Hello,

We are a forge that makes garden tools, and we want a pair of two-handed hedge shears in our range. They are for home gardeners and jobbing gardeners who trim hedges and shrubs without a motor. We expect to sell 20,000 pairs a year at a middle price.

The user lays the blades flat on the hedge and makes short strokes, often for an hour. We want at least 180 mm of cutting length. The shears should cut green shoots up to 5 mm anywhere along the blades, and now and then a 10 mm stem. They should weigh no more than 1.3 kg, and measure no more than 600 mm when shut, so that they hang on our shop racks.

Hands get hurt on hedges. From the middle of the handles to their ends, we want at least 50 mm between handle and hedge, and at least 50 mm between the two handles when the shears are shut. The grips should be pleasant for bare hands on a cold day.

In hard work people push with 150 N on each handle, and the edges must still stay together. At 250 N on each, nothing may bend for good or break. A straight pull of 500 N must not draw a handle off, even after a dry summer in a shed.

The shears live outdoors and in damp sheds, with sap on them. Owners should be able to take up wear at the joint, and to change a broken handle, with ordinary spanners.

We can pay for dies of our own at this volume. We have no plastics moulding, and assembly is by hand at a bench.

Regards

**Design reasoning**

**What the hands and the hedge ask**

The worst case is 250 N on each grip with a stem close to the pivot. The twist of hard use at 150 N decides whether the edges stay together. The 50 mm clearances fix the handles' angles, and the 500 N pull fixes how they are held.

**Decisions**

1. **Two crossed levers, each forged in one piece from edge to handle root.** The alternative is a sheet blade riveted to a shank. With two rivets 25 mm apart, 0.1 mm of play at each turns the blade by 0.2/25 rad. That is about 2 mm at a tip 225 mm away, as much as the tips overlap when shut. A forging has no such joint. C45 takes an edge and is tough enough for the shank.

2. **Lever lengths.** The blade reaches 225 mm from the pivot, which gives 203 mm from the middle of the stem notch to the tip. The hand sits at the handle's waist, 251 mm behind the pivot in the blades' plane. Handles 100 mm longer would bring the shut length from 526 to about 613 mm, over the limit.

3. **A notch for thick stems.** It is cut in the upper blade with its middle 21 mm ahead of the pivot. Its 10 mm radius cradles a 10 mm stem, which would otherwise slide toward the tips. The force there is 250 × 251/21 ≈ 3.0 kN. The pair opens to 104°, which uncovers the notch.

4. **Handles that rise and spread.** Each shank is cranked 25° out of the blades' plane and splayed 15.5° from the closing line. At the handle's middle this leaves about 57 mm down to the lower blade's underside and 64 mm between the handles when shut. A 15° crank would leave 30 mm of height, and a 10° splay about 30 mm between the handles. Two lugs meet about 63 mm behind the pivot and end the stroke there.

5. **Edges that touch where they cut.** Flat blades would part with the first wear or bending. Each inner face is therefore an arc of 14 m radius, whose tip ends 1.05 mm past the sliding plane. The blades bear on the flat rides behind the pivot and where the edges cross, and they spring as the crossing runs to the tips. The bevel is 30°, steepened to 45° at the edge. From 6 mm at the pivot the blade tapers to about 3.5 mm at the tip.

6. **Two springs under the bolt's head.** The raised handles have a price: the hands push 97 mm above the blades' plane, so 150 N twists the levers apart with 14.6 N m. A plain tight bolt loses its clamp after a few hundredths of a millimetre of wear. One DIN 2093 B 25 disc spring, pressed from 1.6 to 1.1 mm, gives 830 N. Acting about the ride's edge, some 17 mm away, that holds about 14.1 N m, which falls just short. Two are therefore nested, one in the other, and hold 2 × 830 N × 17 mm ≈ 28 N m; the sprung edges add a little. The springs sit between head and lower blade, where nothing turns.

7. **A bolt that turns with one lever.** Its square neck sits in a square hole in the lower blade, so the bolt can't turn and one spanner sets the nut. The upper blade rubs on the washer under that nut, so it is a lock nut. A plain 10.35 mm journal runs in the upper blade's 10.5 mm hole. It carries 3.0 kN from the stem plus 250 N from the hand: 3240/84 mm² ≈ 39 MPa in shear. The M10 thread holds only the nut.

8. **Ash handles on a rod right through.** Ash is warm to hold and needs no moulding. A 25 × 1.5 mm steel tube of this length weighs 0.22 kg, no less than ash with its rod, and would still need a grip. A plain driven spike loses to the dry summer: its 0.2 mm of squeeze is 1.5 % of the mortise width, and ash can move that much between wet and dry. So an 8 mm rod runs to a nut at the butt, which can be tightened again. A peened end couldn't be.

9. **The root takes the bending, not the rod.** The forged root is milled to 14 × 9 mm, 72 mm long, and driven into a mortise. At 250 N it presses on the ash with about 6 MPa at the root's end and 5 MPa at the handle's mouth. A steel ferrule there keeps the wood from splitting. The weld to the rod lies 84 mm behind the shoulder, beyond the root's flats.

**Making them at 20,000 pairs a year**

- **Blades:** drop-forged with 7° draft and 1 mm of stock on the inner face. The lug leans so that its draft suits the dies' upright stroke. The inner face, pivot hole and root are milled; the rod is welded on with preheat; then the whole lever is hardened, tempered, ground, phosphated and oiled.
- **Rods:** mild steel bar, sawn, bevelled for the weld and threaded. They stay soft in the blades' furnace.
- **Handles:** ash, bored from both ends because a long drill wanders, then turned, mortised and varnished.
- **Ferrules and butt caps:** DC01 sheet, drawn or blanked in press tools, then zinc plated.
- **Pivot bolt:** 23MnB4, cold-headed with its square neck, thread rolled, treated to class 10.9 and phosphated.
- **Bought:** two disc springs, M10 washer, one M10 and two M8 all-metal lock nuts.

**Assembly at the bench**

1. Press each ferrule on its handle with slot and mortise in line, and dent it into the groove.
2. Drive the handles onto the roots up to the shoulder. Add caps and butt nuts, and tighten.
3. Put both springs on the bolt, nested and with their rims toward the blade, and pass bolt and springs up through the lower blade.
4. Grease the rides and journal, and lay on the upper lever with the pair wide open.
5. Add washer and nut. Turn the nut a third of a turn on from touching, which is 0.5 mm of spring travel.
6. Check that the tips cross when the lugs meet, then make test cuts at heel, middle and tip.

**Check against the brief**

The model doesn't yet have the three changes called for below before release: it still has the blades at their full width, and a root and mortise without taper or added length.

| Target | Verdict |
|---|---|
| Cutting length 180 mm | Met: 203 mm |
| 600 mm shut | Met: 526 mm |
| 1.3 kg | Missed: about 1.44 kg. The two through rods weigh 0.14 kg; I keep them for the pull. Before release, about 0.17 kg must come off the blades' backs ahead of the notch, since 0.14 kg would leave nothing over for heavy ash; how much width that takes, and what it costs in stiffness, has to be worked out |
| 50 mm above the hedge | Met: 57 mm at the handle's middle, more behind it |
| 50 mm between handles | Met: 64 mm at the same place |
| 5 mm shoots, 10 mm stems | To be tested |
| Edges together at 150 N | To be tested: by the sum, the two springs hold 28 N m against a twist of 14.6 N m |
| No lasting bend at 250 N | Met by calculation for the steel in a single push. The weakest section is the step behind the ride, 6 mm thick and about 22 mm wide. Bending gives 54 N m/484 mm³ ≈ 112 MPa; with the twist it comes to roughly 250 MPa, against a yield of at least 430 MPa for tempered C45. Fatigue at the step's 1 mm radius has yet to be worked out. Not shown for the ash: 6 MPa at the root's end is under the roughly 8 MPa that dry ash takes across the grain, but over the 5 MPa or so of wet ash. The root and mortise must be longer; how much has to be settled with the taper below |
| 500 N pull | Met by calculation: 500/36.6 mm² ≈ 14 MPa in the M8 thread, and about the same in the weld, against the rod's yield of 235 MPa. The nut holds even if the ash has shrunk |
| Comfortable, warm grips | To be tested with users |
| Damp and sap | To be tested; there are no seals, so the steel needs oil |
| Ordinary spanners | Met for wear: 16 mm at the pivot. Missed in part for a new handle: besides a 13 mm spanner it takes a mallet, because it is driven onto the root. Before release, root and mortise must taper, so that a new handle slides on by hand and the butt nut draws it tight; the taper, the rod's thread length and the pressure on the ash have to be worked out |
| Middle price | Not costed; dies, machining and bench time have to be priced before release |

**Weak spots still open**

- At 250 N the springs' 28 N m stands against 250 N × 97 mm ≈ 24 N m, which is a thin margin. Beyond it the springs go flat, after another 0.2 mm, and the edges may then part by an estimated 0.2 mm in the notch and 1 mm at the tips.
- The sprung edges rub, which costs an estimated 24 N at the grip. The second spring accounts for roughly 10 N of it: 830 N at a friction of 0.12, on arms of 17 mm at the ride and 8 mm at the washer, against the hand's 251 mm. An hour's trimming has to show whether that tires the user.
- The lugs meet steel on steel, with no bumper. If the hour's trimming shows that this jars the wrists, a bought rubber bumper must go between them, and the lugs must be cut back to make room for it, or the tips won't cross.
- The butt nuts need tightening as the ash dries.

design.py (build123d, millimetres) builds the pieces and their assembly, and ends with product, the parts list, where each made piece names the folder of its shop programs.

FILE: design.py
"""Two-handed hedge shears: two bowed, forged blades on a sprung bolt, with turned ash handles on through tangs."""

from functools import cache
from math import radians, tan

from build123d import *


UPPER, LOWER = 1, -1
OPEN, WIDE_OPEN = 13, 104

# Blade: the pivot is the origin, the ride lies on z = 0, and the pair shuts on y = 0
THICK, TIP_THICK, TAPER_FROM = 6, 2.5, 30
TIP, CROWN, WAIST, RIDE = (228.5, -0.3), (163, 28), (-4, 16), (-21.5, 17.5)  # corners of the back
TIP_R, CROWN_R, WAIST_R, CORNER_R = 2.5, 70, 40, 3
EDGE_R, BACK_R = 1600, 150
HEEL, BEVEL_FROM = 7, 13  # where the lower blade's edge and its main bevel start
RIDE_FROM, BOW_R, BOW = -15, 14000, 1.05  # ahead of the ride the inner face is an arc, whose tip ends BOW past the ride's plane
BEVEL, EDGE_BEVEL, EDGE_HEIGHT = 30, 45, 2
NOTCH, NOTCH_R, NOTCH_SLOPE = (21, -18.5), 10, 30
STEP_AT, STEP_ANGLE, STEP_R = 28.5, 47, 1  # the step from the ride up to the shank
SEAT, SEAT_D = 5, 21  # the upper blade's spot face for the washer
DRAFT, FORGE_R, STOCK = 7, 1.5, 1

# Shank: along the handle's axis, from the pivot to the crank and from the crank onward
SPLAY, CRANK, CRANK_R = 15.5, 25, 8
SHANK_W, FLARE_AT, THROAT_AT, CRANK_AT = 20, 28, 39, 41
LUG_FROM, LUG_AT, LUG_H, SHOULDER_AT, SHOULDER_STOCK = 4, 21, 10, 28, 4.5
ROOT_W, ROOT_T, ROOT_R, ROOT_FILLET, ROOT_L, ROOT_TAPER = 14, 9, 2, 1, 72, 12  # the tang's forged root
TANG_D, TANG_PITCH, TANG_THREAD_L, TANG_PROUD, WELD_BEVEL = 8, 1.25, 18, 1.5, 2

# Ferrule, handle and butt: along the handle's axis, from the shoulder
FERRULE_D, FERRULE_L, FERRULE_WALL, FERRULE_R = 29, 23, 1.5, 3.5
SLOT_PLAY = 0.8  # a side, to clear the root's fillet
DENTS, DENT_AT, DENT_R, DENT_DEPTH, DENT_ANGLE = 4, 9.5, 1.5, 0.6, 45
GRIP_FROM, BUTT_AT, BUTT_CHAMFER = FERRULE_L + 0.5, 255, 3
GRIP = [(GRIP_FROM, 32), (82, 37), (145, 31.5), (200, 26.5), (BUTT_AT - BUTT_CHAMFER, 36)]  # place, diameter
RINGS, RING_PITCH, RING_D, RING_DEPTH = 4, 6.5, 3, 0.9
SPIGOT_D, SPIGOT_R = FERRULE_D - 2 * FERRULE_WALL + 0.2, 2.5  # press fit
DRIVE_FIT, MORTISE_L = 0.2, 92  # the mortise is driven onto the root, and has room for the weld
PILOT_D, PILOT_L, BORE_D = 9, 106, 13  # bored from the spigot and from the butt
CAP_D, CAP_T, CAP_HOLE = 31, 2, 8.4

# Pivot: a cup-head square-neck bolt, ISO metric M10
PIVOT_D, PIVOT_PITCH, PIVOT_HOLE, PIVOT_CHAMFER, SQUARE_R = 10, 1.5, 10.5, 0.3, 2.2
JOURNAL_D, NECK_D, SET_ROOM, RUN_OUT, BOLT_L = PIVOT_HOLE - 0.15, 12, 1, 1.5, 26
HEAD_D, HEAD_H, HEAD_RIM, HEAD_R = 20, 4.5, 1.5, 0.5
SPRING_D, SPRING_HOLE, SPRING_T, SPRING_FREE, SPRING_H = 25, 12.2, 0.9, 1.6, 1.1  # DIN 2093 B 25: 830 N each as fitted
WASHER_D, WASHER_HOLE, WASHER_T = 20, 10.5, 2  # ISO 7089 M10
NUT_M10, NUT_M8 = (10, 16, 8.4), (8, 13, 6.8)  # ISO 7719 all-metal lock nuts: thread, across flats, height

TANG_FROM = ROOT_L + ROOT_TAPER
TANG_L = BUTT_AT + CAP_T + NUT_M8[2] + TANG_PROUD - TANG_FROM
SLOT = (ROOT_W + 2 * SLOT_PLAY, ROOT_T + 2 * SLOT_PLAY, ROOT_R + SLOT_PLAY)
MORTISE = (ROOT_W - DRIVE_FIT, ROOT_T - DRIVE_FIT, ROOT_R - DRIVE_FIT / 2)
BLANK_D = PIVOT_D - 0.65 * PIVOT_PITCH
HEAD_AT = THICK + SPRING_H + SPRING_T  # two springs, nested
NECK_L, JOURNAL_TO = HEAD_AT - SET_ROOM, HEAD_AT + SEAT - SET_ROOM / 2
THREAD_FROM = JOURNAL_TO + RUN_OUT
PIVOT_Z = HEAD_H + HEAD_AT
DENT_CENTRE = FERRULE_D / 2 + DENT_R - DENT_DEPTH
NECK = Rot(Z=180 + SPLAY)
CRANKED = Pos(CRANK_AT, 0, CRANK_R) * Rot(Y=-CRANK) * Pos(0, 0, -CRANK_R)
FLARE = (NECK * Pos(FLARE_AT, SHANK_W / 2)).position


def turned(side):
    """The lower blade's plate is the upper one's, turned over."""
    return Rot(X=0 if side == UPPER else 180)


def shoulder(side):
    """The frame of a blade's handle: on the shoulder, with z along the tang."""
    return Rot(Z=180 + side * SPLAY) * CRANKED * Plane.YZ.offset(SHOULDER_AT).location


def edge_line(start):
    """The cutting edge, from x = start to the tip."""
    arc = RadiusArc(FLARE, TIP, -EDGE_R)
    return arc.trim((start - FLARE.X) / (TIP[0] - FLARE.X), 1)


def bow_line(stock=0):
    """The upper blade's inner face in (x, z), unloaded. In the pair, the bows press the edges together where they cross."""
    return RadiusArc((RIDE_FROM, -stock), (TIP[0], -BOW - stock), BOW_R)


def halving(stock, draft, radius):
    """The room for the other blade: all that lies under the ride and the bow, ahead of the step."""
    floor = -stock - 2 * THICK
    with BuildPart() as room:
        with BuildSketch(Plane.XZ.rotated((0, 0, STEP_ANGLE))) as section:
            corner = stock - STEP_AT
            Polygon((corner, -stock), (corner - 2 * THICK * tan(radians(draft)), floor), (TIP[0], floor), (TIP[0], -stock), align=None)
            fillet(section.vertices().sort_by_distance((corner, -stock))[0], radius)
        extrude(amount=TIP[0], both=True)
        split(bisect_by=Plane.YZ.offset(RIDE_FROM), keep=Keep.BOTTOM)
        with BuildSketch(Plane.XZ):
            with BuildLine():
                bow = bow_line(stock)
                Polyline(bow @ 1, (TIP[0], floor), (RIDE_FROM, floor), bow @ 0)
            make_face()
        extrude(amount=2 * CROWN[1], both=True)
    return room.part


@cache
def plate():
    """Blade, ride and neck, as forged."""
    throat, inner, outer = ((NECK * Pos(x, y * SHANK_W / 2)).position for x, y in ((THROAT_AT, -1), (CRANK_AT + THICK, -1), (CRANK_AT + THICK, 1)))
    with BuildPart() as part:
        with BuildSketch() as outline:
            with BuildLine():
                RadiusArc(FLARE, TIP, -EDGE_R)
                RadiusArc(TIP, CROWN, -BACK_R)
                Polyline(CROWN, WAIST, RIDE, throat, inner, outer, FLARE)
            make_face()
            for corner, radius in ((TIP, TIP_R), (CROWN, CROWN_R), (WAIST, WAIST_R), (RIDE, CORNER_R), (throat, CORNER_R), (FLARE, WAIST_R)):
                fillet(outline.vertices().sort_by_distance(corner)[0], radius)
        extrude(amount=THICK, taper=DRAFT)
        mirror(about=Plane.XY)
        with BuildSketch(Plane.XZ):
            with BuildLine():
                TangentArc((TAPER_FROM, THICK), (TIP[0], TIP_THICK), tangent=(1, 0))
                Polyline((TIP[0], TIP_THICK), (TIP[0], 2 * THICK), (TAPER_FROM, 2 * THICK), (TAPER_FROM, THICK))
            make_face()
        extrude(amount=2 * CROWN[1], both=True, mode=Mode.SUBTRACT)
        split(bisect_by=Plane(NECK * Pos(CRANK_AT, 0) * Rot(Y=-90)))
        end = part.faces().sort_by_distance((inner + outer) / 2)[0]
        broad = [f for f in part.faces() if abs(f.normal_at().Z) > 0.9]
        rim = [e for f in part.faces() if f not in broad and f != end for e in f.edges()]
        fillet([e for f in broad for e in f.edges() if e in rim], FORGE_R)
        add(halving(STOCK, DRAFT, CORNER_R), mode=Mode.SUBTRACT)
    return part.part


def lug():
    """The shank behind the crank with its stop lug, leant so that its draft lies about the dies' upright stroke."""
    half, end = SHANK_W / 2, SHOULDER_AT + SHOULDER_STOCK
    corners = [(LUG_FROM, -half), (LUG_AT, -half - LUG_H), (end, -half)]
    with BuildPart() as part:
        with BuildSketch() as outline:
            Polygon((-CRANK_R, half), (-CRANK_R, -half), *corners, (end, half), align=None)
            fillet([outline.vertices().sort_by_distance(c)[0] for c in corners], CORNER_R)
        extrude(amount=THICK, taper=DRAFT)
        fillet(part.faces().sort_by(Axis.Z)[-1].edges().sort_by(Axis.X)[1:], FORGE_R)
        mirror(about=Plane.XY)
    return part.part.transform_geometry(Matrix([[1, 0, tan(radians(CRANK)), 0], [0, 1, 0, 0], [0, 0, 1, 0]]))


@cache
def shank():
    """Crank, lug and tang root of the upper blade, as forged."""
    with BuildPart() as part:
        add(lug())
        split(bisect_by=Plane.YZ)
        split(bisect_by=Plane.YZ.offset(SHOULDER_AT + SHOULDER_STOCK), keep=Keep.BOTTOM)
        revolve(part.faces().sort_by(Axis.X)[0], Axis((0, 0, CRANK_R), (0, 1, 0)), CRANK)
        add(Plane.YZ.offset(SHOULDER_AT) * forged_root())
    return NECK * CRANKED * part.part


def forged_root():
    """Its tapered end leads into the handle, and takes the tang's weld."""
    with BuildPart() as part:
        with BuildSketch(Plane.XY.offset(ROOT_L)):
            SlotOverall(ROOT_W + 5 * STOCK, ROOT_T + 2.5 * STOCK)
        extrude(amount=-ROOT_L)
        with BuildSketch(Plane.XY.offset(TANG_FROM)) as end:
            SlotOverall(TANG_D + STOCK, TANG_D)
        loft([part.faces().sort_by(Axis.Z)[-1], end.sketch.face()])
    return part.part


def root_trim():
    """What is milled from round the root: it leaves flats that key the handle, a fillet and a square shoulder."""
    with BuildPart() as part:
        with BuildSketch():
            Circle(SHANK_W + ROOT_W)
            RectangleRounded(ROOT_W, ROOT_T, ROOT_R, mode=Mode.SUBTRACT)
        extrude(amount=TANG_FROM + STOCK)
        fillet(part.faces().sort_by(Axis.Z)[0].inner_wires()[0].edges(), ROOT_FILLET)
    return part.part


def notch(radius):
    """The limb notch: bevelled above the inner face, drafted below it."""
    high = THICK + STOCK
    with BuildPart() as part:
        with BuildSketch(Plane.XZ):
            Polygon((0, -high), (radius + high * tan(radians(DRAFT)), -high), (radius, 0),
                    (radius + high * tan(radians(NOTCH_SLOPE)), high), (0, high), align=None)
        revolve()
    return Pos(*NOTCH) * part.part


def forging(side):
    """A blade as it leaves the trimming die."""
    with BuildPart() as part:
        add(turned(side) * plate())
        start, lift, angle = bevels(side)[0]
        add(turned(side) * bevel(start + 2 * STOCK, lift + 1.2 * STOCK, angle, DRAFT), mode=Mode.SUBTRACT)
        if side == UPPER:
            add(shank())
            add(notch(NOTCH_R - STOCK), mode=Mode.SUBTRACT)
        else:
            add(shank().mirror(Plane.XZ))
    return part.part


def bevels(side):
    """The main bevel and the steeper one at the edge: start along the blade, height at the outline, angle."""
    lift = EDGE_HEIGHT * (1 - tan(radians(BEVEL)) / tan(radians(EDGE_BEVEL)))
    main_from, edge_from = (NOTCH[0], NOTCH[0]) if side == UPPER else (BEVEL_FROM, HEEL)
    return [(main_from, lift - BOW, BEVEL), (edge_from, -BOW, EDGE_BEVEL)]


def bevel(start, lift, angle, draft=0):
    """The wedge that one bevel takes off the outer face."""
    edge, slope, high = edge_line(start), tan(radians(angle)), THICK + STOCK
    with BuildPart() as part:
        with BuildSketch(Plane(edge @ 0, Vector(0, 0, 1).cross(edge % 0), edge % 0 + (0, 0, tan(radians(draft))))):
            Polygon((-STOCK, lift - STOCK * slope), ((high - lift) / slope, high), (-STOCK, high), align=None)
        sweep(path=edge)
    return part.part


def blade(side):
    """The forging as milled and ground."""
    with BuildPart() as part:
        add(forging(side))
        add([turned(side) * halving(0, 0, STEP_R), shoulder(side) * root_trim()], mode=Mode.SUBTRACT)
        with Locations(turned(side) * Pos(-CRANK_AT, 0)):  # the lug's stop face
            Box(2 * SHOULDER_AT, LUG_H, 8 * THICK, align=(Align.MAX, Align.MIN, Align.CENTER), mode=Mode.SUBTRACT)
        for sizes in bevels(side):
            add(turned(side) * bevel(*sizes), mode=Mode.SUBTRACT)
    return part.part


def make_upper_blade():
    """Reamed to turn on the bolt's journal, with a seat for the washer and the limb notch."""
    with BuildPart() as part:
        add(blade(UPPER))
        add(notch(NOTCH_R), mode=Mode.SUBTRACT)
        with Locations((0, 0, THICK)):
            CounterBoreHole(PIVOT_HOLE / 2, SEAT_D / 2, THICK - SEAT, 2 * THICK)
        with Locations(turned(LOWER)):
            CounterSinkHole(PIVOT_HOLE / 2, PIVOT_HOLE / 2 + PIVOT_CHAMFER, THICK, 90)
    return part.part


def make_lower_blade():
    """Its square hole keeps the bolt from turning."""
    with BuildPart() as part:
        add(blade(LOWER))
        with BuildSketch():
            RectangleRounded(PIVOT_HOLE, PIVOT_HOLE, SQUARE_R)
        extrude(amount=-THICK, mode=Mode.SUBTRACT)
    return part.part


def make_tang():
    """The tie rod through the handle; its bevelled end is welded to the forged root"""
    with BuildPart() as part:
        Cylinder(TANG_D / 2, TANG_L, align=(Align.CENTER, Align.CENTER, Align.MIN))
        chamfer(part.edges().sort_by(Axis.Z)[0], WELD_BEVEL)
        chamfer(part.edges().sort_by(Axis.Z)[-1], 0.8 * TANG_PITCH)
    return part.part


def grip_line():
    """The handle's swell, waist and flare: three arcs in (radius, place)."""
    points = [(d / 2, z) for z, d in GRIP]
    with BuildLine(mode=Mode.PRIVATE) as line:
        arc = ThreePointArc(*points[:3])
        for point in points[3:]:
            arc = TangentArc(arc @ 1, point, tangent=arc % 1)
    return line.wire()


def ring_centres():
    """(radius, place) of the round that cuts each ring groove."""
    places = [GRIP_FROM + RING_PITCH * (k + 1) for k in range(RINGS)]
    swell = grip_line().edges().sort_by(Axis.Y)[0]
    return [(swell.find_intersection_points(Axis((0, z), (1, 0)))[0].X - RING_DEPTH + RING_D / 2, z) for z in places]


def make_handle():
    grip, rings = grip_line(), ring_centres()
    drill_point = (BORE_D - PILOT_D) / 2 / tan(radians(59))
    with BuildPart() as part:
        with BuildSketch(Plane.XZ) as section:
            with BuildLine():
                add(grip)
                Polyline(grip @ 0, (SPIGOT_D / 2, GRIP_FROM), (SPIGOT_D / 2, FERRULE_WALL), (PILOT_D / 2, FERRULE_WALL),
                         (PILOT_D / 2, PILOT_L - drill_point), (BORE_D / 2, PILOT_L), (BORE_D / 2, BUTT_AT),
                         (CAP_D / 2, BUTT_AT), grip @ 1)
            make_face()
            fillet(section.vertices().sort_by_distance((SPIGOT_D / 2, FERRULE_WALL))[0], SPIGOT_R)
            with Locations(*rings):
                Circle(RING_D / 2, mode=Mode.SUBTRACT)
            with Locations((DENT_CENTRE, DENT_AT)):  # groove for the ferrule's dents
                Circle(DENT_R + FERRULE_WALL, mode=Mode.SUBTRACT)
        revolve()
        with BuildSketch():
            RectangleRounded(*MORTISE)
        extrude(amount=MORTISE_L, mode=Mode.SUBTRACT)
    return part.part


def ferrule_cup():
    """The ferrule as drawn and pierced."""
    with BuildPart() as part:
        Cylinder(FERRULE_D / 2, FERRULE_L, align=(Align.CENTER, Align.CENTER, Align.MIN))
        fillet(part.edges().sort_by(Axis.Z)[0], FERRULE_R)
        offset(amount=-FERRULE_WALL, openings=part.faces().sort_by(Axis.Z)[-1])
        with BuildSketch():
            RectangleRounded(*SLOT)
        extrude(amount=FERRULE_WALL, mode=Mode.SUBTRACT)
    return part.part


def make_ferrule():
    """Pressed on the handle, then punched into its groove."""
    with BuildPart() as bulges:
        with Locations((0, 0, DENT_AT)), PolarLocations(DENT_CENTRE, DENTS, DENT_ANGLE):
            Sphere(DENT_R + FERRULE_WALL)
        Cylinder((FERRULE_D - FERRULE_WALL) / 2, 2 * FERRULE_L, mode=Mode.INTERSECT)
    with BuildPart() as part:
        add([ferrule_cup(), bulges.part])
        with Locations((0, 0, DENT_AT)), PolarLocations(DENT_CENTRE, DENTS, DENT_ANGLE):
            Sphere(DENT_R, mode=Mode.SUBTRACT)
    return part.part


def make_butt_cap():
    return washer(CAP_D, CAP_HOLE, CAP_T)


def bolt_section():
    """Head, neck, journal and thread blank in (radius, place); the head bears on z = 0."""
    with BuildSketch(mode=Mode.PRIVATE) as section:
        with BuildLine():
            TangentArc((0, -HEAD_H), (HEAD_D / 2, -HEAD_RIM), tangent=(1, 0))
            Polyline((HEAD_D / 2, -HEAD_RIM), (HEAD_D / 2, 0), (NECK_D / 2, 0), (NECK_D / 2, NECK_L - HEAD_R), (JOURNAL_D / 2, NECK_L),
                     (JOURNAL_D / 2, JOURNAL_TO), (BLANK_D / 2, THREAD_FROM), (BLANK_D / 2, BOLT_L), (0, BOLT_L), (0, -HEAD_H))
        make_face()
        fillet(section.vertices().group_by(Axis.X)[-1], HEAD_R)
    return section.face()


def make_pivot_bolt():
    """Cold-headed. Its plain journal crosses between the blades and carries the cut; the thread holds only the nut."""
    with BuildPart() as part:
        revolve(Plane.XZ * bolt_section())
        with BuildSketch():
            Circle(HEAD_D / 2)
            Rectangle(JOURNAL_D, JOURNAL_D, mode=Mode.SUBTRACT)
        extrude(amount=NECK_L, mode=Mode.SUBTRACT)
        with BuildSketch(Plane.XY.offset(THREAD_FROM)):
            Circle(PIVOT_D / 2)
        extrude(amount=BOLT_L - THREAD_FROM)
    return part.part


def make_pivot_spring():
    """One of two nested disc springs as fitted, under the bolt's head, where nothing turns. They hold the edges together against the cranked handles' twist, and take up wear"""
    with BuildPart() as part:
        with BuildSketch(Plane.XZ):
            Polygon((SPRING_HOLE / 2, 0), (SPRING_D / 2, SPRING_H - SPRING_T), (SPRING_D / 2, SPRING_H), (SPRING_HOLE / 2, SPRING_T), align=None)
        revolve()
    return part.part


def make_pivot_washer():
    return washer(WASHER_D, WASHER_HOLE, WASHER_T)


def make_pivot_nut():
    """Sets the springs: a third of a turn on from touching."""
    return nut(*NUT_M10)


def make_butt_nut():
    """Draws the handle onto the shoulder, and takes up the wood's shrinkage."""
    return nut(*NUT_M8)


def washer(outside, hole, thickness):
    with BuildPart() as part:
        with BuildSketch():
            Circle(outside / 2)
            Circle(hole / 2, mode=Mode.SUBTRACT)
        extrude(amount=thickness)
    return part.part


def nut(thread, flats, height):
    with BuildPart() as part:
        Cylinder(0.6 * flats, height, align=(Align.CENTER, Align.CENTER, Align.MIN))
        chamfer(part.edges().filter_by(GeomType.CIRCLE), 0.11 * flats)
        with BuildSketch():
            RegularPolygon(flats / 2, 6, major_radius=False)
            Circle(thread / 2, mode=Mode.SUBTRACT)
        extrude(amount=height, mode=Mode.INTERSECT)
    return part.part


if __name__ == "__main__":
    pivot = Pos(0, 0, PIVOT_Z)
    upper, lower = pivot * Rot(Z=OPEN / 2), pivot * Rot(Z=-OPEN / 2)
    shoulders = [lower * shoulder(LOWER), upper * shoulder(UPPER)]
    spring, tang, ferrule, handle, cap, butt_nut = make_pivot_spring(), make_tang(), make_ferrule(), make_handle(), make_butt_cap(), make_butt_nut()
    assembly = Compound(children=[
        lower * make_lower_blade(),  # Lower blade-1
        upper * make_upper_blade(),  # Upper blade-1
        lower * Pos(0, 0, -HEAD_AT) * make_pivot_bolt(),  # Pivot bolt-1
        *[lower * Pos(0, 0, z - HEAD_AT) * spring for z in (0, SPRING_T)],  # Pivot spring
        lower * Pos(0, 0, SEAT) * make_pivot_washer(),  # Pivot washer-1
        lower * Pos(0, 0, SEAT + WASHER_T) * make_pivot_nut(),  # Pivot nut-1
        *[at * Pos(0, 0, TANG_FROM) * tang for at in shoulders],  # Tang
        *[at * ferrule for at in shoulders],  # Ferrule
        *[at * handle for at in shoulders],  # Handle
        *[at * Pos(0, 0, BUTT_AT) * cap for at in shoulders],  # Butt cap
        *[at * Pos(0, 0, BUTT_AT + CAP_T) * butt_nut for at in shoulders],  # Butt nut
    ])

    def lever(blade_copy, n):
        """The steps that fit a blade with its tang and handle."""
        back = list(Plane(shoulders[n - 1]).z_dir)
        return [
            {"put": [blade_copy]},
            {"put": [f"Tang-{n}"], "from": back, "travel": 20},
            {"group": f"handle {n}", "steps": [{"put": [f"Handle-{n}"]}, {"put": [f"Ferrule-{n}"], "from": [-v for v in back], "travel": 30}]},
            {"put": [f"@handle {n}"], "from": back, "travel": BUTT_AT + 20},
            {"put": [f"Butt cap-{n}"], "from": back, "travel": 20},
            {"put": [f"Butt nut-{n}"], "from": back, "travel": 20},
        ]

    def lock_nut(sizes, pitch):
        thread, _, height = sizes
        return {"bought": f"all-metal lock nut ISO 7719 M{thread}", "material": "steel", "finish": "grey steel",
                "threads": [{"male": False, "d": thread, "pitch": pitch, "from": [0, 0, 0], "to": [0, 0, height]}]}

    product = {
        "name": "Hedge shears",
        "yearly": 20000,
        "pieces": {
            "Lower blade": {"folder": "lower_blade", "material": "steel C45", "finish": "grey steel"},
            "Upper blade": {"folder": "upper_blade", "material": "steel C45", "finish": "grey steel"},
            "Tang": {"folder": "tang", "material": "mild steel S235", "finish": "grey steel",
                     "threads": [{"male": True, "d": TANG_D, "pitch": TANG_PITCH, "from": [0, 0, TANG_L], "to": [0, 0, TANG_L - TANG_THREAD_L]}]},
            "Handle": {"folder": "handle", "material": "ash", "finish": "ash"},
            "Ferrule": {"folder": "ferrule", "material": "steel DC01", "finish": "zinc steel", "set": True},
            "Butt cap": {"folder": "butt_cap", "material": "steel DC01", "finish": "zinc steel"},
            "Pivot bolt": {"folder": "pivot_bolt", "material": "bolt steel 23MnB4", "finish": "grey steel",
                           "threads": [{"male": True, "d": PIVOT_D, "pitch": PIVOT_PITCH, "from": [0, 0, BOLT_L], "to": [0, 0, THREAD_FROM]}]},
            "Pivot spring": {"bought": f"disc spring DIN 2093 B {SPRING_D} x {SPRING_HOLE} x {SPRING_T}, free height {SPRING_FREE}, phosphated and oiled",
                             "material": "spring steel", "finish": "grey steel", "flexible": True},
            "Pivot washer": {"bought": "ISO7089 M10", "finish": "grey steel"},
            "Pivot nut": lock_nut(NUT_M10, PIVOT_PITCH),
            "Butt nut": lock_nut(NUT_M8, TANG_PITCH),
        },

        "bodies": {
            "lower lever": ["Lower blade-1", "Tang-1", "Ferrule-1", "Handle-1", "Butt cap-1", "Butt nut-1",
                            "Pivot bolt-1", "Pivot spring-1", "Pivot spring-2", "Pivot washer-1", "Pivot nut-1"],
            "upper lever": ["Upper blade-1", "Tang-2", "Ferrule-2", "Handle-2", "Butt cap-2", "Butt nut-2"],
        },
        "joins": [
            # Each tang is MIG-welded to its preheated root before the lever is hardened and tempered; the bead fills its bevel.
            # A ferrule is pressed on and then dented into the spigot's groove
            ["Tang-1", "Lower blade-1", "weld"], ["Handle-1", "Lower blade-1", "press"], ["Ferrule-1", "Handle-1", "press"],
            ["Tang-2", "Upper blade-1", "weld"], ["Handle-2", "Upper blade-1", "press"], ["Ferrule-2", "Handle-2", "press"],
        ],

        "joints": [{"name": "open", "type": "hinge", "on": "lower lever", "moves": "upper lever", "at": [0, 0, PIVOT_Z], "axis": [0, 0, 1],
                    "range": [-OPEN, WIDE_OPEN - OPEN], "holds_by": ["Pivot washer-1", "Upper blade-1"]}],
        "limbs": [{"name": "bow", "of": "Upper blade-1", "box": [[SEAT_D / 2, -2 * CROWN[1], -THICK], [TIP[0], 2 * CROWN[1], 2 * THICK]],
                   "at": [SEAT_D / 2, 0, 0], "axis": [0, -1, 0], "range": [-0.4, 0.6]}],
        "followers": [{"joint": "bow", "between": ["Upper blade-1", "Lower blade-1"], "toward": -1}],
        "stops": [{"joint": "open", "at": at, "between": ["Upper blade-1", "Lower blade-1"]} for at in (-OPEN, WIDE_OPEN - OPEN)],
        "order": [
            *lever("Lower blade-1", 1),
            {"group": "upper lever", "steps": lever("Upper blade-1", 2)},
            {"group": "bolt", "steps": [{"put": ["Pivot bolt-1"]}, {"put": ["Pivot spring-1"], "from": [0, 0, 1], "travel": 30},
                                        {"put": ["Pivot spring-2"], "from": [0, 0, 1], "travel": 30}]},
            {"put": ["@bolt"], "from": [0, 0, -1], "travel": 30},
            {"put": ["@upper lever"], "from": [0, 0, 1], "travel": 40},
            {"put": ["Pivot washer-1"], "from": [0, 0, 1], "travel": 20},
            {"put": ["Pivot nut-1"], "from": [0, 0, 1], "travel": 20},
        ],
        "show": [{"move": {"open": angle}, "seconds": seconds} for angle, seconds in
                 ((30, 0.7), (-OPEN, 0.6), (30, 0.7), (-OPEN, 0.6), (85, 1.4), (-OPEN, 1.4), (0, 0.6))],
        "stands": False,  # held in both hands
        "spec": {"use": "outdoor", "grams": 1440, "loads": [{"joint": "open", "newtons": 250}]},
    }
